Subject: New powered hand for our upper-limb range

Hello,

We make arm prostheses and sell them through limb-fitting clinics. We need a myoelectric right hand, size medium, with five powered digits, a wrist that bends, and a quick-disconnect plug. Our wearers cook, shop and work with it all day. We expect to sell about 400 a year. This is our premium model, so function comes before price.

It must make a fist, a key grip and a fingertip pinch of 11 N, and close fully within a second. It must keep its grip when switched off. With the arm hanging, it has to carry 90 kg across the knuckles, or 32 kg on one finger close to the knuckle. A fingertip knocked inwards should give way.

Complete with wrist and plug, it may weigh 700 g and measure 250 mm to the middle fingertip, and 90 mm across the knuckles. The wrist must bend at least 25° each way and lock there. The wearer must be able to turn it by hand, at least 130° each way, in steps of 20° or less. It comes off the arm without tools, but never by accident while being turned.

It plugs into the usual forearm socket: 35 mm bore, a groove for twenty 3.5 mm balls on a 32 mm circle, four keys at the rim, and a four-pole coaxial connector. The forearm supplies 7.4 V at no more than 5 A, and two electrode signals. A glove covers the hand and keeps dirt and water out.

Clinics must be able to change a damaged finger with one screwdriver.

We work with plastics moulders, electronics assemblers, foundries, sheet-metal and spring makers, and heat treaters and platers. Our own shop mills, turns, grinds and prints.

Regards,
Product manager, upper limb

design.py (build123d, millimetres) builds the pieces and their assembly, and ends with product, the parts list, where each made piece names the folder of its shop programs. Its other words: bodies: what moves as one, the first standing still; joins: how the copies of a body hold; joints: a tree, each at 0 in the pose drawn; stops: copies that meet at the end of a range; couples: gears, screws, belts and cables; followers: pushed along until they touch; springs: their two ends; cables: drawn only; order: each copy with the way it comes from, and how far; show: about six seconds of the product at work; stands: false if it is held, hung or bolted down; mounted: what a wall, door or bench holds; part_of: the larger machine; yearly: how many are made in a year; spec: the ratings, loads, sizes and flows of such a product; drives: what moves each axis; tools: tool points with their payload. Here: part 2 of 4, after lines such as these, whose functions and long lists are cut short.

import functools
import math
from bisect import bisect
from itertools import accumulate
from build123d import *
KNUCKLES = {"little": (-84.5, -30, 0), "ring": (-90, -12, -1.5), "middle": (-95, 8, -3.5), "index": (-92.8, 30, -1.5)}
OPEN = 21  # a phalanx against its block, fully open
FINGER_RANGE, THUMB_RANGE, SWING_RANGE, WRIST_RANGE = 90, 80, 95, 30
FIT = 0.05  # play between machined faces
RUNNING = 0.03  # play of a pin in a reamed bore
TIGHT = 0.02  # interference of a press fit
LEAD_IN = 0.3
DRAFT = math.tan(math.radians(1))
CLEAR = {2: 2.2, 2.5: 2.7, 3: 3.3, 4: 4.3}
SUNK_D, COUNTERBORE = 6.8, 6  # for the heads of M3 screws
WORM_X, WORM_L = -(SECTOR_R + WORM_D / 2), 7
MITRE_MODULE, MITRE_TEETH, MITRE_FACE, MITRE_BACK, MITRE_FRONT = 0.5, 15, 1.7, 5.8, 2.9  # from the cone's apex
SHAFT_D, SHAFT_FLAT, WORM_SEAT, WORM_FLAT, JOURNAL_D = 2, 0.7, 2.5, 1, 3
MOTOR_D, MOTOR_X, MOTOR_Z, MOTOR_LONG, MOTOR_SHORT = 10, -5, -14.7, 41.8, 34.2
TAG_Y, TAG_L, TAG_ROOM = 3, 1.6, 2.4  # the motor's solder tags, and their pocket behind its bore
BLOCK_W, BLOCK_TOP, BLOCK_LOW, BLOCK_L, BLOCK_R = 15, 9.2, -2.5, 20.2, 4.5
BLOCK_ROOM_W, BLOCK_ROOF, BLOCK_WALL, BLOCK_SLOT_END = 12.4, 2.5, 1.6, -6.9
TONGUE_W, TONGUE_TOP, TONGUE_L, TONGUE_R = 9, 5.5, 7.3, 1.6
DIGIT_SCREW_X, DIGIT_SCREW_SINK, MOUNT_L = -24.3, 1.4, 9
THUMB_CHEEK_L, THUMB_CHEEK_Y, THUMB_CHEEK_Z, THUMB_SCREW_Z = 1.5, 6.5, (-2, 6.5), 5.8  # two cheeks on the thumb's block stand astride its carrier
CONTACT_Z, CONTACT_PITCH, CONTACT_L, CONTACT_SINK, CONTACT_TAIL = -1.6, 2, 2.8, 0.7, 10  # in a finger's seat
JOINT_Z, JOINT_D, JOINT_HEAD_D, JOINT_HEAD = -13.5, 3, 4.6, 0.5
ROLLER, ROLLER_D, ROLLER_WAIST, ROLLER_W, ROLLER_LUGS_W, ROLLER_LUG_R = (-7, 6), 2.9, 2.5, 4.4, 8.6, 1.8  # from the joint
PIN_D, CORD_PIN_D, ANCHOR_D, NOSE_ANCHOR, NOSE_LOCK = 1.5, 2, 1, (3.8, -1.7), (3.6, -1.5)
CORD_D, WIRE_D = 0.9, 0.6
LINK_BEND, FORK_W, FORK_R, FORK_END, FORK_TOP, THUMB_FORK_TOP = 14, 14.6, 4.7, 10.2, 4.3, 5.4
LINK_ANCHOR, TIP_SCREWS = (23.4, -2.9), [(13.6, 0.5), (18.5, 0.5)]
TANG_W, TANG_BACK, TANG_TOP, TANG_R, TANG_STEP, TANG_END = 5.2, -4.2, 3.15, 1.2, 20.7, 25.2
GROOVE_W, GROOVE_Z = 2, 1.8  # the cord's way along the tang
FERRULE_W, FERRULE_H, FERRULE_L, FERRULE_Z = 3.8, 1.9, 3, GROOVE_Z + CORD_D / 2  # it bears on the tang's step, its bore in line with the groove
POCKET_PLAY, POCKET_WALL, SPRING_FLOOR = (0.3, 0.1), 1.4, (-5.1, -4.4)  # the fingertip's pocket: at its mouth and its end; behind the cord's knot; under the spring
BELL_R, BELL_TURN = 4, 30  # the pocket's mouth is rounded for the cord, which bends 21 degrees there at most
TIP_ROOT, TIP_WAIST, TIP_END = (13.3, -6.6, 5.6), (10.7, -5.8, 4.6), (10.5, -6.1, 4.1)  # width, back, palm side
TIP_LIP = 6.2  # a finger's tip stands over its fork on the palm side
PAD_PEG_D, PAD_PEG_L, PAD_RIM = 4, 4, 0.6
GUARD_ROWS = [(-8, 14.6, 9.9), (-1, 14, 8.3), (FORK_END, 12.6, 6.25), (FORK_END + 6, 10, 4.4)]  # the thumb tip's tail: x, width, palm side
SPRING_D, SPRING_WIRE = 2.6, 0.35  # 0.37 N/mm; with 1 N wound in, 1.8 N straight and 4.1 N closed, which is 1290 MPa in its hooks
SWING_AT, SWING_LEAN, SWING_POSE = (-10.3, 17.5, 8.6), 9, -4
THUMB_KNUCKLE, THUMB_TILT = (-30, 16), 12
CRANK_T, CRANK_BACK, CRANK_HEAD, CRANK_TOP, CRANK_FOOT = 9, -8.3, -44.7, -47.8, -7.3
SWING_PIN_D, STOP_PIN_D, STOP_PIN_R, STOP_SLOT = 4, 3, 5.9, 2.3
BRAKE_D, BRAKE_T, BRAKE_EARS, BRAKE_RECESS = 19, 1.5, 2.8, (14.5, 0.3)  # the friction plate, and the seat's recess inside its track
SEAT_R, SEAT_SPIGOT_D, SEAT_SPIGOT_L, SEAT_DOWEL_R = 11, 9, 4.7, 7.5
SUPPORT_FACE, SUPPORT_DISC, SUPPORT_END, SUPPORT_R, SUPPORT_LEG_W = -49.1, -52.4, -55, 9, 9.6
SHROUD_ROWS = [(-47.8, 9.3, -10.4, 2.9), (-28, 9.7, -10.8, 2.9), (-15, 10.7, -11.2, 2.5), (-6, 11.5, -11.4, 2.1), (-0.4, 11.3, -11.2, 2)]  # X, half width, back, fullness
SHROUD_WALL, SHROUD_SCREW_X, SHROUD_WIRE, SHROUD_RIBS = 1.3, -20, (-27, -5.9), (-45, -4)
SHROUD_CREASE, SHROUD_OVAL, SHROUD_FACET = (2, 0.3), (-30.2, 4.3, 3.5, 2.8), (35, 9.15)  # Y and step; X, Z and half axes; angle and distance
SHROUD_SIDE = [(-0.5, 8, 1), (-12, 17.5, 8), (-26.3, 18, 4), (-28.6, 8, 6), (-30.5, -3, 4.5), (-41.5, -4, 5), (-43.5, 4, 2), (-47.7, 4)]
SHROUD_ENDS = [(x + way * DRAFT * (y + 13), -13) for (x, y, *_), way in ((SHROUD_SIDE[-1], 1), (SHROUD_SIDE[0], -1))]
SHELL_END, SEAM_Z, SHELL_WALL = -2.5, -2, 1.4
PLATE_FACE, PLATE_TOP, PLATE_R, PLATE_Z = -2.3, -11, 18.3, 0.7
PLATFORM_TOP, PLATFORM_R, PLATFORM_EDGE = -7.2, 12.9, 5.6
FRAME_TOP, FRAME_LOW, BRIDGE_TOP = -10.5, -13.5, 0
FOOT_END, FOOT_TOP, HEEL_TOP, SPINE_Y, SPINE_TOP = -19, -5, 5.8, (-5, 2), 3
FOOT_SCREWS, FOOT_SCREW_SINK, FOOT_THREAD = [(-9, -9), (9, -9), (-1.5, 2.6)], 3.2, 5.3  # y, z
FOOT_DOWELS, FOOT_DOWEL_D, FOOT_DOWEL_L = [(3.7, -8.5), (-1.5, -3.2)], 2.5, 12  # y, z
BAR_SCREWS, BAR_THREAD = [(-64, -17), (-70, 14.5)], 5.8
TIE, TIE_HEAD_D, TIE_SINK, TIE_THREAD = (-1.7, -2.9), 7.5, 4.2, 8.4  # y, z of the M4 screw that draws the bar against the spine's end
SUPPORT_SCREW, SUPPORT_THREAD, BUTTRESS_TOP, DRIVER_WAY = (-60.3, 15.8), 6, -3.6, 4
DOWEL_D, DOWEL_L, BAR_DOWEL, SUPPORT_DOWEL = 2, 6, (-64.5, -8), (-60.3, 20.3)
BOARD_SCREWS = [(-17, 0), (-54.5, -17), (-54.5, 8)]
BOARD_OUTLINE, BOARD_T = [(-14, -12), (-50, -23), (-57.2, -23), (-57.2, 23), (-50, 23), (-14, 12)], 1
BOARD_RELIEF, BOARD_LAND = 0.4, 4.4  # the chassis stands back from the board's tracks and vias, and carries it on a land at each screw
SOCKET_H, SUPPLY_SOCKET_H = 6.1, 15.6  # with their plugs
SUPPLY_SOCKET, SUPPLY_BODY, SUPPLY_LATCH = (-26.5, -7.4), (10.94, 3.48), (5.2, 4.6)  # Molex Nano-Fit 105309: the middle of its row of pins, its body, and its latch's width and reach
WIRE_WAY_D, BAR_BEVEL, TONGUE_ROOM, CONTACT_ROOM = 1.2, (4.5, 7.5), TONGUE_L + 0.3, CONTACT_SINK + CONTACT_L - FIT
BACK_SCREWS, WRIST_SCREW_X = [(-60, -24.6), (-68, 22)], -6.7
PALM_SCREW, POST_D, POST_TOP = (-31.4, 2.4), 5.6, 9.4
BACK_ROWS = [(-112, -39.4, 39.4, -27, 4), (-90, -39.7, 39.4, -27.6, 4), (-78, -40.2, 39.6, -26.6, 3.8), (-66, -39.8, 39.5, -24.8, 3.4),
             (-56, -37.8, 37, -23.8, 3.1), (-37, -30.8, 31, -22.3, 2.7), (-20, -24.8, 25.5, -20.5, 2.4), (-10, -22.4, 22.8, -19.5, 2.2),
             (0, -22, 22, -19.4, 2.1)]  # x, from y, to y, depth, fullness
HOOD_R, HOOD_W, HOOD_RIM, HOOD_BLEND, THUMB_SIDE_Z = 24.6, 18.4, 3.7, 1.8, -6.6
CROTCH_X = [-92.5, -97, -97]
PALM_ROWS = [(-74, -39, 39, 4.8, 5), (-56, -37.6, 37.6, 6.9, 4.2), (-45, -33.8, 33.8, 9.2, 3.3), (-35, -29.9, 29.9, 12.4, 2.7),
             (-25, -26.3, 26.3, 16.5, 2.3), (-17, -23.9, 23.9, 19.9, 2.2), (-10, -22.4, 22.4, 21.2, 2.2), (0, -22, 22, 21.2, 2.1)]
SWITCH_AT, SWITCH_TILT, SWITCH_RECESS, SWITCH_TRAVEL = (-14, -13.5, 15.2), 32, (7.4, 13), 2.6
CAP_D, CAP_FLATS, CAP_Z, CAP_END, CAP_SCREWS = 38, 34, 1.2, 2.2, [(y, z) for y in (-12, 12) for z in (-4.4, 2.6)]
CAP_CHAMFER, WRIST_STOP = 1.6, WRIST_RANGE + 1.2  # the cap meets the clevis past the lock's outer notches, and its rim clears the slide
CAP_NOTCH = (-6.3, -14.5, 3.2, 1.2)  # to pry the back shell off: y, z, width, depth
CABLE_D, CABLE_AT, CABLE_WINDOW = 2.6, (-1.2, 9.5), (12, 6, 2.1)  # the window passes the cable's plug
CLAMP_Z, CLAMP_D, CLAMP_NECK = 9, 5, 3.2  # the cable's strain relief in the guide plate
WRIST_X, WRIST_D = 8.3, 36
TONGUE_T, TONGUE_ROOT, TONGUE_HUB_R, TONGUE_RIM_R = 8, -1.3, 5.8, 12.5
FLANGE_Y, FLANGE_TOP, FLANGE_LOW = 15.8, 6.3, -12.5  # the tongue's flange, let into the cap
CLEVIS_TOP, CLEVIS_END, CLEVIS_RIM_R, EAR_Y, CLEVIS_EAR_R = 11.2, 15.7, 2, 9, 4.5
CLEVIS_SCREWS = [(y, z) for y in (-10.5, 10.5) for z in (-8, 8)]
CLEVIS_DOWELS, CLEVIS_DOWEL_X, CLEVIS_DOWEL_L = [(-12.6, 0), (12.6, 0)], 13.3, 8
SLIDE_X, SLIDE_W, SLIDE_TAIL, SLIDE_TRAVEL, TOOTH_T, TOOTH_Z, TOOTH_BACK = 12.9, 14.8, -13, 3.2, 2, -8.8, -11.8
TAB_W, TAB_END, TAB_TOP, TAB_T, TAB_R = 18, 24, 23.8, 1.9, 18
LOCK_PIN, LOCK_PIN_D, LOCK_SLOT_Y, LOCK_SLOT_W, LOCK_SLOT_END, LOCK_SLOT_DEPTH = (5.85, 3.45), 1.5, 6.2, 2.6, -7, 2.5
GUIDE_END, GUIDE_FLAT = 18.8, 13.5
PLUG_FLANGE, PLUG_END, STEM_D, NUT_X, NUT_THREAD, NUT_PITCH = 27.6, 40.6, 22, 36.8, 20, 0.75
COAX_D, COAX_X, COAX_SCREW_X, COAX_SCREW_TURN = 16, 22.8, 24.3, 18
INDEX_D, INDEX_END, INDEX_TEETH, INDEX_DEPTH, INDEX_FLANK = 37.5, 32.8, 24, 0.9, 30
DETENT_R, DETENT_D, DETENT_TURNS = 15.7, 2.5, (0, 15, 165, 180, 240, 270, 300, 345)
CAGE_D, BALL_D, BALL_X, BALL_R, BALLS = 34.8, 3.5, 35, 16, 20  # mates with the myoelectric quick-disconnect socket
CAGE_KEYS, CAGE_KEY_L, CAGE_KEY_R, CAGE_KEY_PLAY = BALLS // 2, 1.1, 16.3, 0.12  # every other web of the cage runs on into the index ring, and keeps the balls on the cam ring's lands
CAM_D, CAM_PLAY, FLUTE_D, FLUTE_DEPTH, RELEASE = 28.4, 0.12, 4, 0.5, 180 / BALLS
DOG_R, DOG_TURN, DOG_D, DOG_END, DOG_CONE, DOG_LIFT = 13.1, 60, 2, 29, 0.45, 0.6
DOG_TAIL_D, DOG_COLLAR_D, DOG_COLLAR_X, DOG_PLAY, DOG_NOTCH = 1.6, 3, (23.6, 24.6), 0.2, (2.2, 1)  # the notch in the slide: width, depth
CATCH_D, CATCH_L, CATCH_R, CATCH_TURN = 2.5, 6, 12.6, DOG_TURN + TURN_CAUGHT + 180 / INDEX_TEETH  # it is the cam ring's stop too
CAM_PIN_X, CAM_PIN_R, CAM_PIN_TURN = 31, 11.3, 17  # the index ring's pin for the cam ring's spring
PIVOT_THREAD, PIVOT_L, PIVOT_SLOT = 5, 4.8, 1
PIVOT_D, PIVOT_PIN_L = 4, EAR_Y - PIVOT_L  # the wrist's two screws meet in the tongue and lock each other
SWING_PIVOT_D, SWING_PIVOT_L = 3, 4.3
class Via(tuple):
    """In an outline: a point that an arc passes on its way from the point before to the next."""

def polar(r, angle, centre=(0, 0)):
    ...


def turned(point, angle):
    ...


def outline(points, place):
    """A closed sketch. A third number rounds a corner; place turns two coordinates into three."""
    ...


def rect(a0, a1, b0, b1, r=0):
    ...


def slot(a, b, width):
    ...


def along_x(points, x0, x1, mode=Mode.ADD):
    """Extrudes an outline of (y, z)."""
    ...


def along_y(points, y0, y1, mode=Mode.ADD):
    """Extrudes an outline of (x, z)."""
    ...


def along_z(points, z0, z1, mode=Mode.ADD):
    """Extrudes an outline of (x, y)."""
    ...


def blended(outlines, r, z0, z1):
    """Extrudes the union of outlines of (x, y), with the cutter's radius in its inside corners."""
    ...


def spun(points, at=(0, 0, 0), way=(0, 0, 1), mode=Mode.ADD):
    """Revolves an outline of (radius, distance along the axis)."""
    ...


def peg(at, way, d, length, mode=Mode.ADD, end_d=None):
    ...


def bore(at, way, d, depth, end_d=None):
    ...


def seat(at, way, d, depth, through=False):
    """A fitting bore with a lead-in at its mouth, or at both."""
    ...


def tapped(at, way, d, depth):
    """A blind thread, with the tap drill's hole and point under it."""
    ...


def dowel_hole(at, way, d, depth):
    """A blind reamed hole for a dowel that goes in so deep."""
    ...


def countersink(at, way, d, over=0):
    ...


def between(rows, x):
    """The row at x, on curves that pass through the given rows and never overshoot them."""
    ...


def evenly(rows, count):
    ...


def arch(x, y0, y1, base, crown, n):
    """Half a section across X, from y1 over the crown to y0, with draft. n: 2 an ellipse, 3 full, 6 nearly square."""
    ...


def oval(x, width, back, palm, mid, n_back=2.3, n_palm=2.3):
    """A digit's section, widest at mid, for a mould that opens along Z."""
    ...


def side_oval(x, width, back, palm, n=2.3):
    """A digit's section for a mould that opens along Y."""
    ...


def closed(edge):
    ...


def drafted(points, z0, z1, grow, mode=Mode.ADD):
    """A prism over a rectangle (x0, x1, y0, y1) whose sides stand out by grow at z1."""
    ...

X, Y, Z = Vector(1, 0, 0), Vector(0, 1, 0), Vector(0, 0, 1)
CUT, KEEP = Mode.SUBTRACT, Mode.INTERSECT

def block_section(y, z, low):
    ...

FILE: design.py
def tip_rows(length, tail):
    width, back, palm = TIP_ROOT
    return [(FORK_END, width, back, palm if tail else TIP_LIP), (19, *TIP_WAIST), (length, *TIP_END)]


TIP_SCREW_Y, TAIL_UNDERSIDE = -5.2, [(-8.6, 6.1), (-5.5, 5.65), (FORK_END, THUMB_FORK_TOP + FIT)]


def tang_room(length, tail):
    """The fingertip's pocket. A finger's has a trough for the return spring, and a bell mouth for the cord."""
    def pocket(x, g):
        half, back, top = TANG_W / 2 + g, TANG_BACK - g, TANG_TOP + g
        return outline([(-half, back, 0.5), (half, back, 0.5), (half, top, TANG_R + g), (-half, top, TANG_R + g)], lambda y, z: (x, y, z))

    trough = lambda x, floor, g: outline(rect(-SPRING_D / 2 - g, SPRING_D / 2 + g, floor, 0, SPRING_D / 2), lambda y, z: (x, y, z))
    crest = FORK_END + BELL_R * math.sin(math.radians(BELL_TURN))
    on_bell = lambda angle: polar(BELL_R, 270 - angle, (crest, TANG_TOP + POCKET_PLAY[0] - FIT + BELL_R))
    with BuildPart() as bell:
        along_y([on_bell(0), Via(on_bell(BELL_TURN / 2)), on_bell(BELL_TURN), (FORK_END, 0), (crest, 0)], -2, 2)
        along_z([(FORK_END, -1.5), (crest, -1.3), (crest, 1.3), (FORK_END, 1.5)], 0, TIP_LIP, KEEP)
    with BuildPart() as part:
        loft([pocket(x, g) for x, g in zip((FORK_END, length - POCKET_WALL), POCKET_PLAY)], ruled=True)
        if not tail:
            loft([trough(*row) for row in zip((FORK_END, LINK_ANCHOR[0]), SPRING_FLOOR, POCKET_PLAY)], ruled=True)
            add(bell.part)
    return part.part


def tail_room():
    with BuildPart() as part:
        loft([oval(x, width, -2, palm, 3, 2.3, 2.6) for x, width, palm in ((-9, 13.1, 9.25), (-2.5, 12, 7.55))], ruled=True)
    return part.part


def fingertip_body(length, tail):
    with BuildPart() as part:
        loft([side_oval(*row) for row in evenly(tip_rows(length, tail), 7)])
        if tail:  # the thumb's tip lies on over its fixed joint
            with BuildPart() as guard:
                loft([side_oval(x, width, -2, palm, 2.6) for x, width, palm in GUARD_ROWS], ruled=True)
                along_y([(-7.4, 12), *TAIL_UNDERSIDE, (FORK_END, 3), (FORK_END + 7, 3), (FORK_END + 7, 12)], -9, 9, KEEP)
                add(tail_room(), mode=CUT)
            add(guard.part)
        peg((length, 0, -0.2), X, PAD_PEG_D, PAD_PEG_L)
        for x, z in TIP_SCREWS:
            bore((x, 0, z), -Y, CLEAR[2], 8)
            countersink((x, TIP_SCREW_Y, z), Y, 3.9, 2)
    return part.part


def make_fingertip(length, tail=False):
    with BuildPart() as part:
        add(fingertip_body(length, tail))
        add(tang_room(length, tail), mode=CUT)
    return part.part


def make_pad(rows, face):
    (x0, z0), (x1, z1) = face
    flat = Plane((x0, 0, z0), z_dir=(z0 - z1, 0, x1 - x0))
    with BuildPart() as part:
        for x, width, back, palm in evenly(rows, 11):
            with BuildSketch(Plane.YZ.offset(x)), Locations((0, (back + palm) / 2)):
                Ellipse(width / 2, (palm - back) / 2)
        loft()
        split(bisect_by=flat, keep=Keep.BOTTOM)
        fillet(part.faces().filter_by(flat)[0].edges(), PAD_RIM)
        bore((0, 0, -0.2), X, PAD_PEG_D + 0.1, PAD_PEG_L + 0.1)
    return part.part


def make_joint_pin():
    r, head = JOINT_D / 2, JOINT_HEAD_D / 2
    with BuildPart() as part:
        spun([(0, 0), (head, 0), (head, JOINT_HEAD), (r, JOINT_HEAD), (r, FORK_W - 0.4), (r - 0.3, FORK_W - 0.1), (0, FORK_W - 0.1)])
    return part.part


def make_cord_roller():
    """Its waist keeps the two runs of cord together."""
    inner, r, end = (PIN_D + FIT) / 2, ROLLER_D / 2, ROLLER_W / 2
    with BuildPart() as part:
        spun([(inner, -end), (r, -end), Via((ROLLER_WAIST / 2, 0)), (r, end), (inner, end)])
    return part.part


def make_ferrule():
    """As crimped flat over the cord's two ends, side by side."""
    with BuildPart() as part:
        with BuildSketch():
            SlotOverall(FERRULE_W, FERRULE_H)
            SlotOverall(GROOVE_W, CORD_D, mode=CUT)
        extrude(amount=FERRULE_L)
    return part.part


def make_spring(d, wire, length):
    with BuildPart() as part:
        spun(rect(d / 2 - wire, d / 2, 0, length))
    return part.part


def make_gearmotor(length):
    """10 mm DC motor with a three-stage planetary gearhead; its face is at z = 0."""
    r = MOTOR_D / 2
    with BuildPart() as part:
        spun([(0, 3), (SHAFT_D / 2 + TIGHT, 3), (SHAFT_D / 2 + TIGHT, 0), (r, 0), (r, 17), (r - 0.2, 17.2), (r, 17.4), (r, length - 0.3), (r - 0.3, length), (0, length)])
        with Locations((0, 0, length)), GridLocations(0, 2 * TAG_Y, 1, 2):
            Box(1.2, 0.3, TAG_L, align=(Align.CENTER, Align.CENTER, Align.MIN))
    return part.part


def make_gearmotor_shaft():
    out, shoulder = WORM_X + MITRE_FRONT + 0.1 - MOTOR_X, WORM_X + MITRE_BACK - MOTOR_X
    with BuildPart() as part:
        peg((0, 0, out), Z, SHAFT_D, 2.95 - out)
        along_z(rect(SHAFT_FLAT, 2, -2, 2), out, shoulder, CUT)
    return part.part


# ---------------------------------------------------------------- frame and thumb swing

MOUNTS = [(x + BLOCK_L + FIT, y, z) for x, y, z in KNUCKLES.values()]  # the faces that the blocks seat on
SPINE_END, BUTTRESS_X = MOUNTS[1][0] + MOUNT_L, MOUNTS[3][0] + MOUNT_L  # where the bar meets the spine, and backs the thumb support
SWING = Location(SWING_AT) * Rot(0, -SWING_LEAN, 0)
SWING_WAY = Vector(math.cos(math.radians(SWING_LEAN)), 0, math.sin(math.radians(SWING_LEAN)))
THUMB_BLOCK = Location(Plane((*THUMB_KNUCKLE, 0), x_dir=(*polar(1, 90 - THUMB_TILT), 0), z_dir=(*polar(1, 180 - THUMB_TILT), 0)))


def spot(place, *point):
    return (place * Pos(*point)).position

def make_knuckle_bar():
    half = BLOCK_W / 2
    (x0, y0, _), (x1, y1, _), (x2, y2, _), (x3, y3, _) = MOUNTS
    with BuildPart() as part:
        along_z([(x0, y0), (x0, y1 - half, 1.6), (x1, y1 - half), (x1, y2 - half, 1.6), (x2, y2 - half), (x2, y2 + half), (x3, y2 + half, 1.6), (x3, y3), (x3 + MOUNT_L, y3), (x3 + MOUNT_L, y3 - half),
                 (x2 + MOUNT_L, y3 - half, 1.6), (x2 + MOUNT_L, SPINE_Y[1], 1.6), (SPINE_END, SPINE_Y[1]), (SPINE_END, y1, 4.1), (x0 + MOUNT_L, y0 + half + 2), (x0 + MOUNT_L, y0)], FRAME_TOP, BRIDGE_TOP)
        along_x(rect(y2 + half, y2 + half + DRIVER_WAY, BUTTRESS_TOP, BRIDGE_TOP), x2, BUTTRESS_X, CUT)  # a driver reaches the swing screw between the fingers
        along_z([(x2 + MOUNT_L - 1, y3 - half), (BUTTRESS_X, y3 - half), (BUTTRESS_X, y2 + 5), (x2 + MOUNT_L, y2 + 3, 2), (x2 + MOUNT_L, y2), (x2 + MOUNT_L - 1, y2)], FRAME_TOP, BUTTRESS_TOP)
        for x, y, z in MOUNTS:
            along_x(block_section(y, z, FRAME_TOP), x, x + MOUNT_L)
        for y in (y0 - half, y3 + half):  # room for the back shell
            along_x([(y, FRAME_TOP + BAR_BEVEL[1]), (y, FRAME_TOP), (y - math.copysign(BAR_BEVEL[0], y), FRAME_TOP)], -80, -50, CUT)
        along_z([(x0 + 4, y0 - half), (x0 + MOUNT_L, y0 - half), (x0 + MOUNT_L, y0 - half + 1.9)], FRAME_TOP, 12, CUT)
        for (x, y, z), (knuckle, _, _) in zip(MOUNTS, KNUCKLES.values()):
            along_x(rect(y - TONGUE_W / 2 - FIT, y + TONGUE_W / 2 + FIT, z - FIT, z + TONGUE_TOP + 0.01, TONGUE_R), x, x + TONGUE_ROOM, CUT)
            poles = [(y + side * CONTACT_PITCH / 2, z + CONTACT_Z) for side in (-1, 1)]
            along_x(slot(*poles, CONTACT_PITCH + 2 * FIT), x, x + CONTACT_ROOM, CUT)
            for pole in poles:
                bore((x, *pole), X, WIRE_WAY_D, MOUNT_L + 2)
            bore((knuckle - DIGIT_SCREW_X, y, z + BLOCK_TOP), -Z, CLEAR[3], 5)
            bore((knuckle - DIGIT_SCREW_X, y, z + BLOCK_TOP), -Z, COUNTERBORE, DIGIT_SCREW_SINK)
        for x, y in BAR_SCREWS + BACK_SCREWS:
            tapped((x, y, FRAME_TOP), Z, 3, BAR_THREAD)
        dowel_hole((*BAR_DOWEL, FRAME_TOP), Z, DOWEL_D, DOWEL_L - FRAME_TOP + FRAME_LOW)
        bore((x1, *TIE), X, CLEAR[4], MOUNT_L)
        bore((x1 + TIE_SINK, *TIE), -X, TIE_HEAD_D, MOUNT_L + 1)
    return part.part


def make_chassis():
    edge = lambda x, inset=0: 14 + (PLATE_TOP - x) * 13 / 41 - inset
    foot = [(PLATE_TOP, -edge(PLATE_TOP)), (PLATE_TOP, edge(PLATE_TOP)), (FOOT_END, edge(FOOT_END), 4), (FOOT_END, -edge(FOOT_END, 3.5)), (-52, -edge(-52, 3.5)), (-55, -edge(-52, 3.5)),
            (-55, -edge(-52), 1.5), (-52, -edge(-52), 3)]  # with the rail that runs on from it
    spine, heel = rect(SPINE_END, PLATE_TOP, *SPINE_Y), rect(FOOT_END, PLATE_TOP, *SPINE_Y)
    post = [(Via if k % 2 else tuple)(polar(POST_D / 2, 180 + 90 * k, PALM_SCREW)) for k in range(4)]
    near, far, wide, r = max(BOARD_OUTLINE)[0], min(BOARD_OUTLINE)[0], edge(SPINE_END), BOARD_LAND / 2
    land = lambda x, y, end, way: [(end, y - way * r, 2.1), (x, y - way * r), Via((x - way * r, y)), (x, y + way * r), (end, y + way * r, 2.1)]
    with BuildPart() as part:
        along_z([(PLATE_TOP, -edge(PLATE_TOP)), (PLATE_TOP, edge(PLATE_TOP)), (-52, edge(-52), 4), (-63.6, edge(-52), 2), (-63.6, 18, 2.1), (-73, 18, 2), (-73, 2, 3), (-68.5, -5, 3), (-68.5, -20.6, 2),
                 (-55, -20.6, 2.1), (-55, -edge(-52), 1.5), (-52, -edge(-52), 3)], FRAME_LOW, FRAME_TOP)
        along_z([(-20, -edge(-20, 3.5), 2.1), (-20, edge(-20, 3.5), 2.1), (-52, edge(-52, 3.5), 2.1), (-52, -edge(-52, 3.5), 2.1)], FRAME_LOW, FRAME_TOP, CUT)
        along_z([(near, -wide), *land(*BOARD_SCREWS[0], near, 1), (near, wide), (far, wide), *land(*BOARD_SCREWS[2], far, -1), *land(*BOARD_SCREWS[1], far, -1), (far, -wide)],
                FRAME_LOW, FRAME_LOW + BOARD_RELIEF, CUT)
        blended([foot, spine, post], 2.1, FRAME_TOP, FOOT_TOP)
        blended([heel, spine, post], 2.1, FOOT_TOP, SPINE_TOP)
        along_z(heel, SPINE_TOP, HEEL_TOP)
        along_z(post, SPINE_TOP, POST_TOP)
        tapped((*PALM_SCREW, POST_TOP), -Z, 3, 7.5)
        for y, z in FOOT_SCREWS:
            tapped((PLATE_TOP, y, z), -X, 3, FOOT_THREAD)
        for y, z in FOOT_DOWELS:
            dowel_hole((PLATE_TOP, y, z), -X, FOOT_DOWEL_D - TIGHT, FOOT_DOWEL_L - PLATE_FACE + PLATE_TOP)
        tapped((SPINE_END, *TIE), X, 4, TIE_THREAD)
        for at, d in [*((at, CLEAR[3]) for at in [*BAR_SCREWS, SUPPORT_SCREW]), *((at, DOWEL_D - TIGHT) for at in (BAR_DOWEL, SUPPORT_DOWEL))]:
            bore((*at, FRAME_LOW), Z, d, FRAME_TOP - FRAME_LOW)
        tapped((*BOARD_SCREWS[0], FRAME_LOW), Z, 2, 4)
        for at in BOARD_SCREWS[1:]:
            bore((*at, FRAME_LOW), Z, 2, FRAME_TOP - FRAME_LOW)
    return part.part


SEAT_CENTRE = SWING_AT[1:]
SEAT_DOWEL, SEAT_DOWEL_IN = (PLATFORM_TOP, SEAT_CENTRE[0], SEAT_CENTRE[1] + SEAT_DOWEL_R), 2.2  # clocks the leaning seat


def cable_window(more=0):
    (y, z), (width, height, r) = CABLE_AT, CABLE_WINDOW
    return rect(y - width / 2 - more, y + width / 2 + more, z - height / 2 - more, z + height / 2 + more, r + more)


def make_wrist_plate():
    y, z = SEAT_CENTRE
    with BuildPart() as part:
        peg((PLATE_TOP, 0, PLATE_Z), X, 2 * PLATE_R, PLATE_FACE - PLATE_TOP)
        along_x(rect(PLATFORM_EDGE, 30, -4.5, 30, 2.1), PLATE_TOP, PLATFORM_TOP, CUT)
        along_x([(PLATFORM_EDGE, z - PLATFORM_R), (y, z - PLATFORM_R), Via((y + PLATFORM_R, z)), (y, z + PLATFORM_R), (PLATFORM_EDGE, z + PLATFORM_R)], PLATFORM_TOP, PLATE_FACE)
        along_x(cable_window(), PLATE_TOP, PLATE_FACE, CUT)
        bore(SEAT_DOWEL, X, DOWEL_D - TIGHT, PLATE_FACE - PLATFORM_TOP)
        seat((PLATFORM_TOP, y, z), X, SEAT_SPIGOT_D, PLATE_FACE - PLATFORM_TOP)
        for y, z in FOOT_SCREWS:
            bore((PLATE_FACE, y, z), -X, CLEAR[3], 10)
            bore((PLATE_FACE, y, z), -X, COUNTERBORE, FOOT_SCREW_SINK)
        for (y, z), d in [*((at, 3) for at in CAP_SCREWS), *((at, FOOT_DOWEL_D + RUNNING) for at in FOOT_DOWELS)]:
            bore((PLATE_FACE, y, z), -X, d, 10)
        tapped((WRIST_SCREW_X, 0, PLATE_Z - PLATE_R), Z, 3, 6)
    return part.part


def make_thumb_seat():
    (y, z), r = SEAT_CENTRE, (SEAT_SPIGOT_D + 0.06) / 2
    with BuildPart() as part:
        peg((PLATFORM_TOP, y, z), -X, 2 * SEAT_R, 8)
        split(bisect_by=Plane(SWING_AT, z_dir=SWING_WAY), keep=Keep.TOP)
        spun([(0, 0), (r, 0), (r, SEAT_SPIGOT_L - LEAD_IN), (r - LEAD_IN, SEAT_SPIGOT_L), (0, SEAT_SPIGOT_L)], (PLATFORM_TOP, y, z), X)
        bore(SWING_AT, SWING_WAY, *BRAKE_RECESS)
        seat(Vector(SWING_AT) + SWING_WAY * BRAKE_RECESS[1], SWING_WAY, SWING_PIN_D + FIT, 10)
        dowel_hole(SEAT_DOWEL, -X, DOWEL_D, SEAT_DOWEL_IN)
    return part.part


def make_friction_plate():
    """Keyed on the carrier's foot. The disc springs press it dry on the seat's rim: 357 N x (0.3 x 8.4 + 0.15 x 1.9 mm) hold 1.0 N m."""
    with BuildPart() as part:
        spun(rect(SWING_PIN_D / 2, BRAKE_D / 2, -BRAKE_EARS, 0), way=X)
        along_x(rect(-BRAKE_D, BRAKE_D, -(CRANK_T + RUNNING) / 2, (CRANK_T + RUNNING) / 2), -BRAKE_EARS, -BRAKE_T, CUT)
    return part.part


THUMB_SCREW_GRIP = 3.8
THUMB_SCREW_SEAT, THUMB_WAY = spot(THUMB_BLOCK, -BLOCK_L - THUMB_SCREW_GRIP, 0, THUMB_SCREW_Z), Vector(*polar(1, 90 - THUMB_TILT))


def make_thumb_carrier():
    on_block = lambda x, z, *r: (*tuple(spot(THUMB_BLOCK, x, 0, z))[:2], *r)
    face = -BLOCK_L
    with BuildPart() as part:
        along_z([(-BRAKE_T, CRANK_BACK, 1), (-BRAKE_T, 7, 1), (CRANK_FOOT, 7, 1), (CRANK_FOOT, 3, 3), (-15.7, -3.3, 6), on_block(face, BLOCK_LOW - 1, 6),
                 on_block(face, BLOCK_TOP + 2, 1.55), (CRANK_HEAD, 8.2), (CRANK_TOP, 8.2), (CRANK_TOP, CRANK_BACK, 1)], -CRANK_T / 2, CRANK_T / 2)
        bore(THUMB_SCREW_SEAT, THUMB_WAY, CLEAR[3], 6)
        bore(THUMB_SCREW_SEAT, -THUMB_WAY, COUNTERBORE, 5)
        seat((-BRAKE_T, 0, 0), -X, SWING_PIN_D - TIGHT, 5)
        seat((CRANK_TOP, 0, 0), X, SWING_PIVOT_D, 4.5)
        bore((CRANK_TOP, STOP_PIN_R, 0), X, STOP_PIN_D - TIGHT, 5.5)
        bore((SHROUD_SCREW_X, CRANK_BACK, 0), Y, 2, 6)
    return part.part


def make_thumb_support():
    inverse = SWING.inverse()
    upright = lambda corners: [tuple(spot(inverse, x, SWING_AT[1], z))[::2] for x, z in corners]
    up = spot(inverse, 0, 0, 1) - inverse.position
    on_arc = lambda r, angle: polar(r, SWING_POSE + angle)
    r, play = STOP_PIN_R, STOP_PIN_D / 2 + 0.03
    with BuildPart() as part:
        peg((SUPPORT_DISC, 0, 0), X, 2 * SUPPORT_R, SUPPORT_FACE - SUPPORT_DISC)
        along_x(slot((0, 0), (0, -14), SUPPORT_LEG_W), SUPPORT_END, SUPPORT_FACE)
        along_y(upright(rect(-70, -50, -20, FRAME_TOP)), -10, 10, CUT)
        along_y(upright(rect(-70, BUTTRESS_X, -20, BUTTRESS_TOP + 0.2)), -10, 10, CUT)
        for angle in (15, 115):  # scallops in the rim
            bore((SUPPORT_END, *polar(SUPPORT_R + 1.3, angle)), X, 4.4, 10)
        along_x([on_arc(r + play, 0), Via(on_arc(r + play, 45)), on_arc(r + play, SWING_RANGE), Via(polar(play, SWING_POSE + SWING_RANGE + 90, on_arc(r, SWING_RANGE))), on_arc(r - play, SWING_RANGE),
                 Via(on_arc(r - play, 45)), on_arc(r - play, 0), Via(polar(play, SWING_POSE - 90, on_arc(r, 0)))], SUPPORT_FACE - STOP_SLOT, SUPPORT_FACE, CUT)
        bore((SUPPORT_END, 0, 0), X, PIVOT_THREAD, 10)
        tapped(spot(inverse, *SUPPORT_SCREW, FRAME_TOP), up, 3, SUPPORT_THREAD)
        dowel_hole(spot(inverse, *SUPPORT_DOWEL, FRAME_TOP), up, DOWEL_D, DOWEL_L - FRAME_TOP + FRAME_LOW)
    return part.part


def shroud_section(x, half, back, n, wall):
    """A U that opens toward the thumb: the barrel, and past the crease the cheeks."""
    (crease, step), lean = SHROUD_CREASE, lambda rise: rise * DRAFT
    bow = arch(x, wall + step - half, half - step - wall, -2, back + wall, n)
    cheek = [(0, 0), (lean(crease + 2), crease + 2), (lean(crease + 3) + step, crease + 3), (lean(22) + step, 22 + wall)]
    left, right = ([p + Vector(0, math.copysign(out, p.Y), rise) for out, rise in cheek] for p in (bow @ 0, bow @ 1))
    corners = left + right[::-1]
    return Face(Wire([bow, *map(Edge.make_line, corners, corners[1:])])).rotate(Axis.X, -90)


@functools.cache
def shroud_body(wall):
    rows = [(x + step * bool(wall), *rest) for (x, *rest), step in zip(evenly(SHROUD_ROWS, 10), [-0.5, *[0] * 8, 0.5])]
    return Solid.make_loft([shroud_section(*row, wall).outer_wire() for row in rows])


def make_thumb_shroud():
    screw = spot(THUMB_BLOCK, -BLOCK_L - 8, 0, THUMB_SCREW_Z)
    back = between(SHROUD_ROWS, SHROUD_SCREW_X)[2]
    saddle = [(-13, 12), (CRANK_BACK + 3, 12), (CRANK_BACK + 3, CRANK_T / 2 + 0.15), (CRANK_BACK, CRANK_T / 2 + 0.1)]
    with BuildPart() as ribs:  # they bear on the carrier's back and sides
        for x in SHROUD_RIBS:
            along_x([*saddle, *((y, -z) for y, z in saddle[::-1])], x - 1, x + 1)
            for side in (1, -1):
                along_z([(x + side * (0.5 + 8 * DRAFT), -13), (x + side * 0.5, -5), (x + side * 1.5, -5), (x + side * 1.5, -13)], -13, 13, CUT)
        add(shroud_body(SHROUD_WALL / 2), mode=KEEP)
    with BuildPart() as dimple:
        with BuildSketch(Plane.XZ.offset(4)), Locations(SHROUD_OVAL[:2]):
            Ellipse(*SHROUD_OVAL[2:])
        extrude(amount=10)
        add(shroud_body(0.4), mode=CUT)
    facet = [turned((-SHROUD_FACET[1] - out, side), -SHROUD_FACET[0]) for out, side in ((0, -6), (0, 6), (3, 6), (3, -6))]
    with BuildPart() as part:
        add(shroud_body(0))
        add(shroud_body(SHROUD_WALL), mode=CUT)
        add(dimple.part, mode=CUT)
        along_x([(y - 2, z) for y, z in facet], CRANK_TOP - 1, SHROUD_OVAL[0] - SHROUD_OVAL[2] - 0.6, CUT)
        along_z([*SHROUD_SIDE, *SHROUD_ENDS], -14, 14, KEEP)
        peg((SHROUD_SCREW_X, CRANK_BACK, 0), -Y, 5, CRANK_BACK - back - 0.6)
        add(ribs.part)
        bore((SHROUD_SCREW_X, CRANK_BACK, 0), -Y, CLEAR[2], 4)
        countersink((SHROUD_SCREW_X, back + 0.25, 0), Y, 3.9, 1)
        bore((screw.X, -7, 0), -Y, 6.4, 6)
        along_y(slot(*((SHROUD_WIRE[0] + x, SHROUD_WIRE[1]) for x in (-1.5, 1.5)), 2.4), -13, -5, CUT)  # passes the thumb's plug
    return part.part


# ---------------------------------------------------------------- shells

def hood_points(x):
    """The section through the four knuckle hoods at x, from the little finger's rim to the index finger's."""
    r, base, centres = HOOD_W / 2, SEAM_Z + 1, []
    for kx, ky, kz in KNUCKLES.values():
        run = max(x - kx, -13)
        centres.append((ky, kz + r - (math.sqrt(HOOD_R ** 2 - run ** 2) if run < 0 else HOOD_R - min(run, 22) ** 2 / 60)))
    drop = lambda side: math.sqrt(r * r - min(side, 0.8 * r) ** 2) - 4 / 3 * max(side - 0.8 * r, 0)  # round, then a straight flank
    blend = lambda y: (y, -HOOD_BLEND * math.log(sum(math.exp((drop(abs(y - cy)) - cz) / HOOD_BLEND) for cy, cz in centres)))
    stations = [a + (b - a) * k / 6 for (a, _), (b, _) in zip(centres, centres[1:]) for k in range(6)] + [centres[-1][0]]
    rim = lambda side, y, z: [(y + side * (r + 0.25), base), (y + side * (r + 0.1), (base + z) / 2), *(polar(r, 270 + side * angle, (y, z)) for angle in (82, 55, 27))]
    return [*rim(-1, *centres[0]), *map(blend, stations), *rim(1, *centres[-1])[::-1]]


def back_section(x, wall):
    """The back of the hand at x: a smooth arch at the wrist, which parts into the hoods."""
    _, y0, y1, depth, n = between(BACK_ROWS, x)
    pattern, smooth, points = hood_points(-90), arch(x, y0, y1, SEAM_Z + 1, depth, n), []
    steps = [0, *accumulate(math.dist(a, b) for a, b in zip(pattern, pattern[1:]))]
    for step, (py, _), (y, z) in zip(steps, pattern, hood_points(x)):
        start = between([(ky, kx) for kx, ky, _ in KNUCKLES.values()], max(min(py, 30), -30))[1] + 20
        t = min(max((start - x) / 19, 0), 1)
        plain = smooth @ (1 - step / steps[-1])
        points.append(plain + (Vector(x, y, z) - plain) * t * t * (3 - 2 * t))
    ways = [Vector(0, 2 * DRAFT, way) * smooth.length / steps[-1] for way in (-1, 1)]
    curve = Edge.make_spline(points, ways, parameters=steps, scale=False)
    if wall:
        points = [p + X.cross(curve.tangent_at(p)) * wall for p in points]
        points[0], points[-1] = points[0] + Z / 2, points[-1] + Z / 2  # the room runs on past the rim
        points = [Vector(x, p.Y, points[0].Z if k in (0, len(points) - 1) else p.Z) for k, p in enumerate(points)]
        curve = Edge.make_spline(points, ways, parameters=steps, scale=False)
    return closed(curve)


@functools.cache
def back_body(wall):
    past = 0.5 * bool(wall)
    return Solid.make_loft([back_section(x, wall).outer_wire() for x in (-110 - past + (110 + 2 * past) * k / 27 for k in range(28))])


VALLEYS = [(a[1] + b[1]) / 2 for a, b in zip(KNUCKLES.values(), list(KNUCKLES.values())[1:])]


def hood_rim(knuckle, z):
    """The x of a hood's mouth at height z: it lies along the open finger's collar."""
    return knuckle[0] - (HOOD_RIM - (z - knuckle[2]) * math.sin(math.radians(OPEN))) / math.cos(math.radians(OPEN))


def back_trim(inset=0):
    """What the back shell's rim leaves: up to the seam, the hoods' mouths and the wrist."""
    with BuildPart() as part:
        for knuckle, y0, y1 in zip(KNUCKLES.values(), [-70, *VALLEYS], [*VALLEYS, 70]):
            top = min(SEAM_Z, knuckle[2] - 1) - inset
            along_y([(hood_rim(knuckle, -60) + inset, -60), (hood_rim(knuckle, top) + inset, top, 8), (-66, top), (-62, SEAM_Z - inset), (SHELL_END - inset, SEAM_Z - inset), (SHELL_END - inset, -60)], y0, y1)
        along_y([(-62, SEAM_Z + 1), (-55, THUMB_SIDE_Z - inset, 6), (1, THUMB_SIDE_Z - inset), (1, SEAM_Z + 1)], 0, 70, CUT)
    return part.part


BACK_BOSSES = [(*at, FRAME_TOP, head) for at, head in zip(BACK_SCREWS, (-19.8, -21.4))] + [(WRIST_SCREW_X, 0, PLATE_Z - PLATE_R, -18.6)]  # x, y, top, screw's seat


GAPS = [b[1] - a[1] - BLOCK_W for a, b in zip(KNUCKLES.values(), list(KNUCKLES.values())[1:])]


def back_cuts():
    """What is cut in from the outside: the crotches between the hoods, and the screws' holes."""
    cuts = []
    for y, gap, x in zip(VALLEYS, GAPS, CROTCH_X):
        half = max(gap / 2 - 1.5, 0.6)
        cuts.append(loft([outline(slot((x - half, y), (-125, y), 2 * half + grow), lambda a, b: (a, b, z)) for z, grow in ((0, 0), (-30, 0.9))], ruled=True, mode=Mode.PRIVATE))
    for x, y, top, head in BACK_BOSSES:
        r, deep = CLEAR[3] / 2, top - head
        cuts.append(spun([(0, 0), (r, 0), (r + 0.1, deep), (3.1, deep), (3.25, deep + 8), (0, deep + 8)], (x, y, top), -Z, Mode.PRIVATE))
    x, y, _, head = BACK_BOSSES[2]  # the cuff screw's recess runs out at the wrist
    return cuts + [along_z(rect(x, SHELL_END, y - 2.9, y + 2.9), head - 3, head, Mode.PRIVATE)]


def back_blank():
    with BuildPart() as ribs:
        for y, gap, x, (a, b) in zip(VALLEYS, GAPS, CROTCH_X, zip(MOUNTS, MOUNTS[1:])):
            half = min(gap / 2 - 0.55, 1.1)
            drafted((x + 0.6, min(a[0], b[0]) - 0.7, y - half, y + half), -4.6, -30, 0.25)
        for x, y, top, head in BACK_BOSSES[:2]:
            peg((x, y, top), -Z, 6, 16, end_d=6.5)
            peg((x, y, head + SHELL_WALL), -Z, 9, 8, end_d=9.3)
        add(back_body(SHELL_WALL / 2), mode=KEEP)
    with BuildPart() as part:
        add(back_body(0))
        add(back_body(SHELL_WALL), mode=CUT)
        add(ribs.part)
        along_z(slot((WRIST_SCREW_X, 0), (0, 0), 7.6), BACK_BOSSES[2][2] - 0.9, BACK_BOSSES[2][2])
        add(back_trim(), mode=KEEP)
    return part.part


def make_back_shell():
    with BuildPart() as part:
        add(back_blank())
        add(back_cuts(), mode=CUT)
    return part.part


@functools.cache
def palm_body(wall):
    past = 0.5 * bool(wall)
    rows = [(x + step, *rest) for (x, *rest), step in zip(evenly(PALM_ROWS, 20), [-past, *[0] * 18, past])]
    return Solid.make_loft([closed(arch(x, y0 + 1.05 * wall, y1 - wall, SEAM_Z - 0.5 - past, top - 1.07 * wall, n)).outer_wire() for x, y0, y1, top, n in rows])


SWITCH = Location(SWITCH_AT) * Rot(SWITCH_TILT, 0, 0)  # on the floor of its recess
SWITCH_FLOOR, SWITCH_BODY, KNOB, KNOB_SLOT = 1.1, (5.6, 11.6, 4.6), (3.8, 3.6), (4.2, 8)


def palm_plan(inset=0):
    (x0, y0, _), (x1, y1, _), (x2, y2, _), _ = MOUNTS
    half, rear = BLOCK_W / 2 + 0.15 + inset, MOUNT_L + 0.15 + inset
    return [(SHELL_END - inset, -60), (SHELL_END - inset, PLATFORM_EDGE - 0.2 - inset), (-33, PLATFORM_EDGE - 0.2 - inset, 6), (-43, 2 - inset, 6), (x2 + rear, 2 - inset), (x2 + rear, y2 - half), (x1 + inset, y2 - half),
            (x1 + inset, y1 + half), (x1 + rear, y1 + half), (x1 + rear, y1 - half), (x0 + inset, y1 - half), (x0 + inset, y0 + half), (x0 + rear, y0 + half), (x0 + rear, -60)]


def under_switch(half_x, half_y, depth, rise, grow, mode):
    """A drafted upright prism, which starts on a rectangle that lies so deep under the switch's floor."""
    corners = lambda g: rect(-half_x - g, half_x + g, -half_y - g, half_y + g)
    return loft([outline(corners(g), lambda a, b: spot(SWITCH, a, b, -depth) + Z * z) for g, z in ((0, 0), (grow, rise))], ruled=True, mode=mode)


PALM_SEAT = POST_TOP + 1.5


def make_palm_shell():
    half_x, half_y = SWITCH_RECESS[0] / 2, SWITCH_RECESS[1] / 2
    with BuildPart() as pads:
        under_switch(half_x + 1.2, half_y + 1.3, SWITCH_FLOOR, 6, 0.1, Mode.ADD)
        peg((*PALM_SCREW, POST_TOP), Z, 9, 8, end_d=9.3)
        for (x, y0, _), (_, y1, _) in zip(MOUNTS, MOUNTS[1:3]):  # the tabs between the mounts end in lips
            along_z(rect(x - 1, x + SHELL_WALL, y0 + BLOCK_W / 2, y1 - BLOCK_W / 2), BRIDGE_TOP + 1.5, BLOCK_TOP)
        add(palm_body(SHELL_WALL / 2), mode=KEEP)
    with BuildPart() as part:
        add(palm_body(0))
        add(palm_body(SHELL_WALL), mode=CUT)
        add(pads.part)
        along_z(palm_plan(), SEAM_Z + 0.1, 30, KEEP)
        under_switch(half_x, half_y, 0, 6, 0.1, CUT)
        under_switch(SWITCH_BODY[0] / 2 + 0.1, SWITCH_BODY[1] / 2 + 0.1, SWITCH_FLOOR, -8, 0.15, CUT)
        under_switch(KNOB_SLOT[0] / 2, KNOB_SLOT[1] / 2, -0.2, -4, 0.05, CUT)
        along_z(slot(PALM_SCREW, (PALM_SCREW[0], 12), 6.4), PALM_SEAT, 20, CUT)
        bore((*PALM_SCREW, POST_TOP - 1), Z, CLEAR[3], 4)
    return part.part


def make_switch_body():
    """Slide switch; its face is at z = 0."""
    (x, y, h), half = SWITCH_BODY, (KNOB[1] + SWITCH_TRAVEL) / 2
    with BuildPart() as part:
        along_z(rect(-x / 2, x / 2, -y / 2, y / 2), -h, 0)
        along_z(rect(-KNOB[0] / 2 - FIT, KNOB[0] / 2 + FIT, -half - 0.02, half + 0.02), -2, 0, CUT)
        with Locations((0, 0, -h)), GridLocations(0, 3, 1, 2):
            Box(0.5, 1, 2, align=(Align.CENTER, Align.CENTER, Align.MAX))
    return part.part


def make_switch_knob():
    x, y = KNOB
    with BuildPart() as part:
        along_z(rect(-x / 2, x / 2, -y / 2, y / 2), -1.95, 2.9)
        with Locations((0, 0, 2.9)), GridLocations(0, 0.7, 1, 5):
            Box(x, 0.3, 0.5, mode=CUT)
    return part.part


def make_socket(width, length, height):
    """A board socket with its keyed plug in it, as one solid"""
    with BuildPart() as part:
        along_z(rect(-width / 2, width / 2, -length / 2, length / 2), 0, 0.75 * height)
        along_z(rect(0.4 - width / 2, width / 2 - 0.1, 0.3 - length / 2, length / 2 - 0.3), 0.75 * height, height)
    return part.part


def make_supply_socket():
    """With its plug in it, as one solid"""
    (latch, reach), header = SUPPLY_LATCH, 0.55 * SUPPLY_SOCKET_H
    with BuildPart() as part:
        add(make_socket(*SUPPLY_BODY, SUPPLY_SOCKET_H))
        along_z(rect(-latch / 2, latch / 2, -reach, 0), 0, header)
        along_z(rect(0.6 - latch / 2, latch / 2 - 0.6, 0.5 - reach, 0), header, SUPPLY_SOCKET_H - 1)
    return part.part

def make_contact_pads():
    """Two flat contacts in an insulator; their face is at z = 0."""
    with BuildPart() as part:
        along_z(rect(-CONTACT_PITCH, CONTACT_PITCH, -CONTACT_PITCH / 2, CONTACT_PITCH / 2), -BLOCK_WALL, 0)
    return part.part


def make_spring_contact():
    """Two sprung plungers in an insulator, pushed in as fitted; their tips are at z = 0. The solder tails are drawn with their shrink sleeves on"""
    poles = [(side * CONTACT_PITCH / 2, 0) for side in (-1, 1)]
    with BuildPart() as part:
        along_z(slot(*poles, CONTACT_PITCH), -CONTACT_SINK - CONTACT_L, -CONTACT_SINK)
        for x, y in poles:
            peg((x, y, 0), -Z, 0.9, CONTACT_SINK)
            peg((x, y, -CONTACT_SINK), -Z, WIRE_WAY_D - 0.1, CONTACT_TAIL - CONTACT_SINK)
    return part.part


def make_board():
    with BuildPart() as part:
        along_z(BOARD_OUTLINE, 0, BOARD_T)
        with Locations(*BOARD_SCREWS):
            Hole(CLEAR[2] / 2)
    return part.part


# ---------------------------------------------------------------- wrist

def tongue_flange(more=0):
    side = [(FLANGE_Y + more, FLANGE_TOP + more, 3.1 + more), (FLANGE_Y + more, -7.6 - more, 3.1 + more), (6, FLANGE_LOW - more, 3.1 + more)]
    return [*side, *((-y, z, r) for y, z, r in side[::-1])]


def cap_blank():
    with BuildPart() as part:
        spun([(0, PLATE_FACE), (CAP_D / 2, PLATE_FACE), (CAP_D / 2, CAP_END - CAP_CHAMFER), (CAP_D / 2 - CAP_CHAMFER, CAP_END), (0, CAP_END)], (0, 0, CAP_Z), X)
        along_x(tongue_flange(RUNNING), TONGUE_ROOT, CAP_END, CUT)
        (y, z), (width, height, r) = CABLE_AT, CABLE_WINDOW
        along_x(rect(y - width / 2, y + width / 2, z - height / 2 - r - 0.5, z + height / 2, r), PLATE_FACE, CAP_END, CUT)
        y, z, width, depth = CAP_NOTCH
        along_x(slot((y, z - width / 2), (y, -CAP_D), width), PLATE_FACE, PLATE_FACE + depth, CUT)
        for y, z in CAP_SCREWS:
            bore((CAP_END, y, z), -X, CLEAR[3], 5)
    return part.part


def make_wrist_cap():
    with BuildPart() as part:
        add(cap_blank())
        along_x(rect(-CAP_FLATS / 2, CAP_FLATS / 2, -CAP_D, CAP_D), PLATE_FACE, CAP_END, KEEP)
    return part.part


def make_wrist_tongue():
    """One piece with its flange, which four screws draw down on the wrist plate."""
    pivot, tooth = (WRIST_X, 0), SLIDE_X + TOOTH_T / 2 - WRIST_X
    about = lambda point, angle: tuple(a + b for a, b in zip(turned(point, angle), pivot))
    with BuildPart() as part:
        along_x(tongue_flange(), TONGUE_ROOT, CAP_END)
        along_y([(CAP_END, FLANGE_LOW), (CAP_END, FLANGE_TOP), polar(TONGUE_HUB_R, 85, pivot), Via(polar(TONGUE_HUB_R, 65, pivot)), polar(TONGUE_HUB_R, 45, pivot), polar(TONGUE_RIM_R, -9, pivot),
                 Via(polar(TONGUE_RIM_R, -50, pivot)), (WRIST_X, -TONGUE_RIM_R)], -TONGUE_T / 2, TONGUE_T / 2)
        for angle in (-WRIST_RANGE, 0, WRIST_RANGE):  # the lock's notches
            along_y(slot(about((tooth, TOOTH_Z), angle), about((tooth, -15), angle), TOOTH_T + 2 * RUNNING), -TONGUE_T, TONGUE_T, CUT)
        seat((WRIST_X, -TONGUE_T / 2, 0), Y, PIVOT_D, TONGUE_T, through=True)
        for y, z in CAP_SCREWS:
            bore((CAP_END, y, z), -X, CLEAR[3], 5)
            countersink((CAP_END, y, z), -X, SUNK_D)
    return part.part


WINDOW_Y, WINDOW_Z = TONGUE_T / 2 + 0.1, (-15, 12)
GUIDE_WINDOW_Z, GUIDE_WINDOW_R = (-12.3, 6.2), 1.3  # its corners clear the tongue's edges at the stop
SLIDE_END, WAY_FLOOR = CLEVIS_END - RUNNING, SLIDE_X - RUNNING
WINDOW_RELIEFS, WINDOW_RELIEF_D = [(side * (WINDOW_Y - 0.6), TOOTH_Z + 0.8) for side in (-1, 1)], 2.2  # clear the corners beside the tooth
TAB_HOLES, TAB_HOLE_D = [(19.6, y) for y in (-5, 5)], 2
DOG, DOG_TAIL = polar(DOG_R, DOG_TURN), CLEVIS_END + FIT
DOG_NOTCH_Z = DOG[1] + SLIDE_TRAVEL


def make_wrist_clevis():
    r = WRIST_D / 2
    with BuildPart() as part:
        spun([(0, CLEVIS_TOP), (r, CLEVIS_TOP, CLEVIS_RIM_R), (r, CLEVIS_END), (0, CLEVIS_END)], way=X)
        along_y([(CLEVIS_TOP, -CLEVIS_EAR_R), (CLEVIS_TOP, CLEVIS_EAR_R), (WRIST_X, CLEVIS_EAR_R), Via((WRIST_X - CLEVIS_EAR_R, 0)), (WRIST_X, -CLEVIS_EAR_R)], -EAR_Y, EAR_Y)
        along_x(rect(-WINDOW_Y, WINDOW_Y, *WINDOW_Z, 2.1), 0, CLEVIS_END, CUT)
        way = [(SLIDE_W / 2 + FIT, SLIDE_TAIL - SLIDE_TRAVEL, 2.1), (SLIDE_W / 2 + FIT, 14.6), (SLIDE_W / 2 + 4, r + 0.6)]
        along_x([*way, *((-y, *rest) for y, *rest in way[::-1])], WAY_FLOOR, CLEVIS_END, CUT)
        bore((WRIST_X, -EAR_Y, 0), Y, PIVOT_THREAD, 2 * EAR_Y)
        for y, z in CLEVIS_SCREWS:
            bore((CLEVIS_TOP, y, z), X, CLEAR[3], 5)
        for y, z in CLEVIS_DOWELS:
            dowel_hole((CLEVIS_END, y, z), -X, DOWEL_D + RUNNING, CLEVIS_END - CLEVIS_DOWEL_X)
    return part.part


def make_lock_slide():
    def tab(top):
        side = top - TAB_R + math.sqrt(TAB_R ** 2 - TAB_W ** 2 / 4)
        return [(TAB_W / 2, side), Via((0, top)), (-TAB_W / 2, side)]

    end, shoulder = SLIDE_END, tab(TAB_TOP - TAB_T)[0][1]
    with BuildPart() as part:
        edge = [(TAB_W / 2, shoulder), (SLIDE_W / 2, shoulder, 1.55), (SLIDE_W / 2, SLIDE_TAIL, 2.1)]
        along_x([*tab(TAB_TOP), *((-y, *rest) for y, *rest in edge), *edge[::-1]], SLIDE_X, end)
        along_x(tab(TAB_TOP) + tab(TAB_TOP - TAB_T)[::-1], end, TAB_END)
        along_x([(-WINDOW_Y, TOOTH_Z), (WINDOW_Y, TOOTH_Z), *((side * WINDOW_Y, WINDOW_Z[1] + SLIDE_TRAVEL, 2.1) for side in (1, -1))], SLIDE_X, end, CUT)
        for y, z in WINDOW_RELIEFS:
            bore((SLIDE_X, y, z), X, WINDOW_RELIEF_D, end - SLIDE_X)
        along_x(rect(-WINDOW_Y - 0.6, WINDOW_Y + 0.6, TOOTH_BACK, TOOTH_Z + 2.4, 1.1), SLIDE_X + TOOTH_T, end, CUT)
        bore((SLIDE_X, *LOCK_PIN), X, LOCK_PIN_D - TIGHT, 3)
        along_x(slot((DOG[0], DOG_NOTCH_Z), (TAB_W / 2, DOG_NOTCH_Z), DOG_NOTCH[0]), end - DOG_NOTCH[1], end, CUT)
        for x, y in TAB_HOLES:
            bore((x, y, TAB_TOP + 1), -Z, TAB_HOLE_D, 6)
    return part.part


def make_guide_plate():
    with BuildPart() as part:
        peg((CLEVIS_END, 0, 0), X, WRIST_D, GUIDE_END - CLEVIS_END)
        along_x(rect(-WRIST_D, WRIST_D, GUIDE_FLAT, WRIST_D), CLEVIS_END, GUIDE_END, CUT)
        along_x(rect(-WINDOW_Y, WINDOW_Y, *GUIDE_WINDOW_Z, GUIDE_WINDOW_R), CLEVIS_END, GUIDE_END, CUT)
        along_x(rect(-CLAMP_NECK / 2, CLAMP_NECK / 2, 0, CLAMP_Z), CLEVIS_END, GUIDE_END, CUT)
        bore((CLEVIS_END, 0, CLAMP_Z), X, CLAMP_D, 5)
        # The lock spring's channel has a floor, and the slide's rail is its lid
        along_x(slot((LOCK_SLOT_Y, LOCK_SLOT_END), (LOCK_SLOT_Y, LOCK_PIN[1] + 0.5), LOCK_SLOT_W), CLEVIS_END, CLEVIS_END + LOCK_SLOT_DEPTH, CUT)
        for (y, z), d in [*((at, CLEAR[3]) for at in CLEVIS_SCREWS), *((at, DOWEL_D + RUNNING) for at in CLEVIS_DOWELS), (DOG, DOG_TAIL_D + DOG_PLAY)]:
            bore((CLEVIS_END, y, z), X, d, 5)
    return part.part


COAX_SCREW_WAY = Vector(0, *polar(1, COAX_SCREW_TURN))
COAX_SCREW_SEAT = Vector(COAX_SCREW_X, 0, 0) - COAX_SCREW_WAY * (COAX_D / 2 + 8)
PLUG_MOUTH_D, RELIEF_D, RELIEF_W = 21, 18.9, 1.2
DETENTS = [polar(DETENT_R, angle) for angle in DETENT_TURNS]


def make_plug_body():
    r, inner = WRIST_D / 2, (COAX_D + FIT) / 2
    with BuildPart() as part:
        spun([(PLUG_MOUTH_D / 2, GUIDE_END), (r, GUIDE_END), (r, 22), (r - 0.3, 22.3), (r - 0.3, PLUG_FLANGE), (STEM_D / 2, PLUG_FLANGE), (STEM_D / 2, NUT_X),
              (RELIEF_D / 2, NUT_X), (RELIEF_D / 2, NUT_X + RELIEF_W), (NUT_THREAD / 2, NUT_X + RELIEF_W),
              (NUT_THREAD / 2, PLUG_END - 0.5), (NUT_THREAD / 2 - 0.5, PLUG_END), (inner + 0.5, PLUG_END), (inner, PLUG_END - 0.5), (inner, COAX_X - 0.6), (PLUG_MOUTH_D / 2, COAX_X - 0.6)], way=X)
        for y, z in CLEVIS_SCREWS:
            tapped((GUIDE_END, y, z), X, 3, 5)
        for y, z in DETENTS:
            bore((GUIDE_END, y, z), X, DETENT_D + 0.1, PLUG_FLANGE - GUIDE_END)
        for y, z in CLEVIS_DOWELS:
            dowel_hole((GUIDE_END, y, z), X, DOWEL_D - TIGHT, CLEVIS_DOWEL_X + CLEVIS_DOWEL_L - GUIDE_END)
        bore((GUIDE_END, *DOG), X, DOG_COLLAR_D + DOG_PLAY, DOG_COLLAR_X[1] - GUIDE_END)
        bore((GUIDE_END, *DOG), X, DOG_D, PLUG_FLANGE - GUIDE_END)
        bore(COAX_SCREW_SEAT, COAX_SCREW_WAY, 2.5, 9)
        bore(COAX_SCREW_SEAT + COAX_SCREW_WAY * 0.3, -COAX_SCREW_WAY, 5, 3)
    return part.part


def make_dog_pin():
    """A plunger: its tail ends at z = 0."""
    tail, collar, nose = DOG_TAIL_D / 2, DOG_COLLAR_D / 2, (DOG_D - RUNNING) / 2
    back, front, end = (x - DOG_TAIL for x in (*DOG_COLLAR_X, DOG_END))
    with BuildPart() as part:
        spun([(0, 0), (tail - 0.15, 0), (tail, 0.15), (tail, back), (collar, back), (collar, front), (nose, front), (nose, end - DOG_CONE), (nose - DOG_CONE, end), (0, end)])
    return part.part


INDEX_FACE, INDEX_STEP, INDEX_BORE = PLUG_FLANGE + FIT, INDEX_END - 1.6, CAM_D + CAM_PLAY
CAM_PIN_WAY, CATCH_WAY = (Vector(0, *polar(1, angle)) for angle in (CAM_PIN_TURN, CATCH_TURN))
CATCH_X = DOG_END - DOG_LIFT + CATCH_D / 2
INDEX_PINS = [(CAM_PIN_X, CAM_PIN_WAY, DOWEL_D - TIGHT), (CATCH_X, CATCH_WAY, CATCH_D + TIGHT)]  # the catch pin lies close under the hardened face, and is bonded
KEYWAY_FLOOR, KEYWAY_END = INDEX_END - CAGE_KEY_L - CAGE_KEY_PLAY, CAGE_KEY_R + 0.6
POCKET_W, POCKET_R, EYELET_D = BALL_D + 0.1, 17, 3  # in the cage; a ball looks out through an eyelet that is too small to pass it
BALL_TURNS = [360 * (k + 0.5) / BALLS for k in range(BALLS)]


def web_half(r):
    """Half the width of a web between the cage's pockets, so far from the axis."""
    half = math.radians(180 / BALLS)
    return r * math.tan(half) - POCKET_W / 2 / math.cos(half)
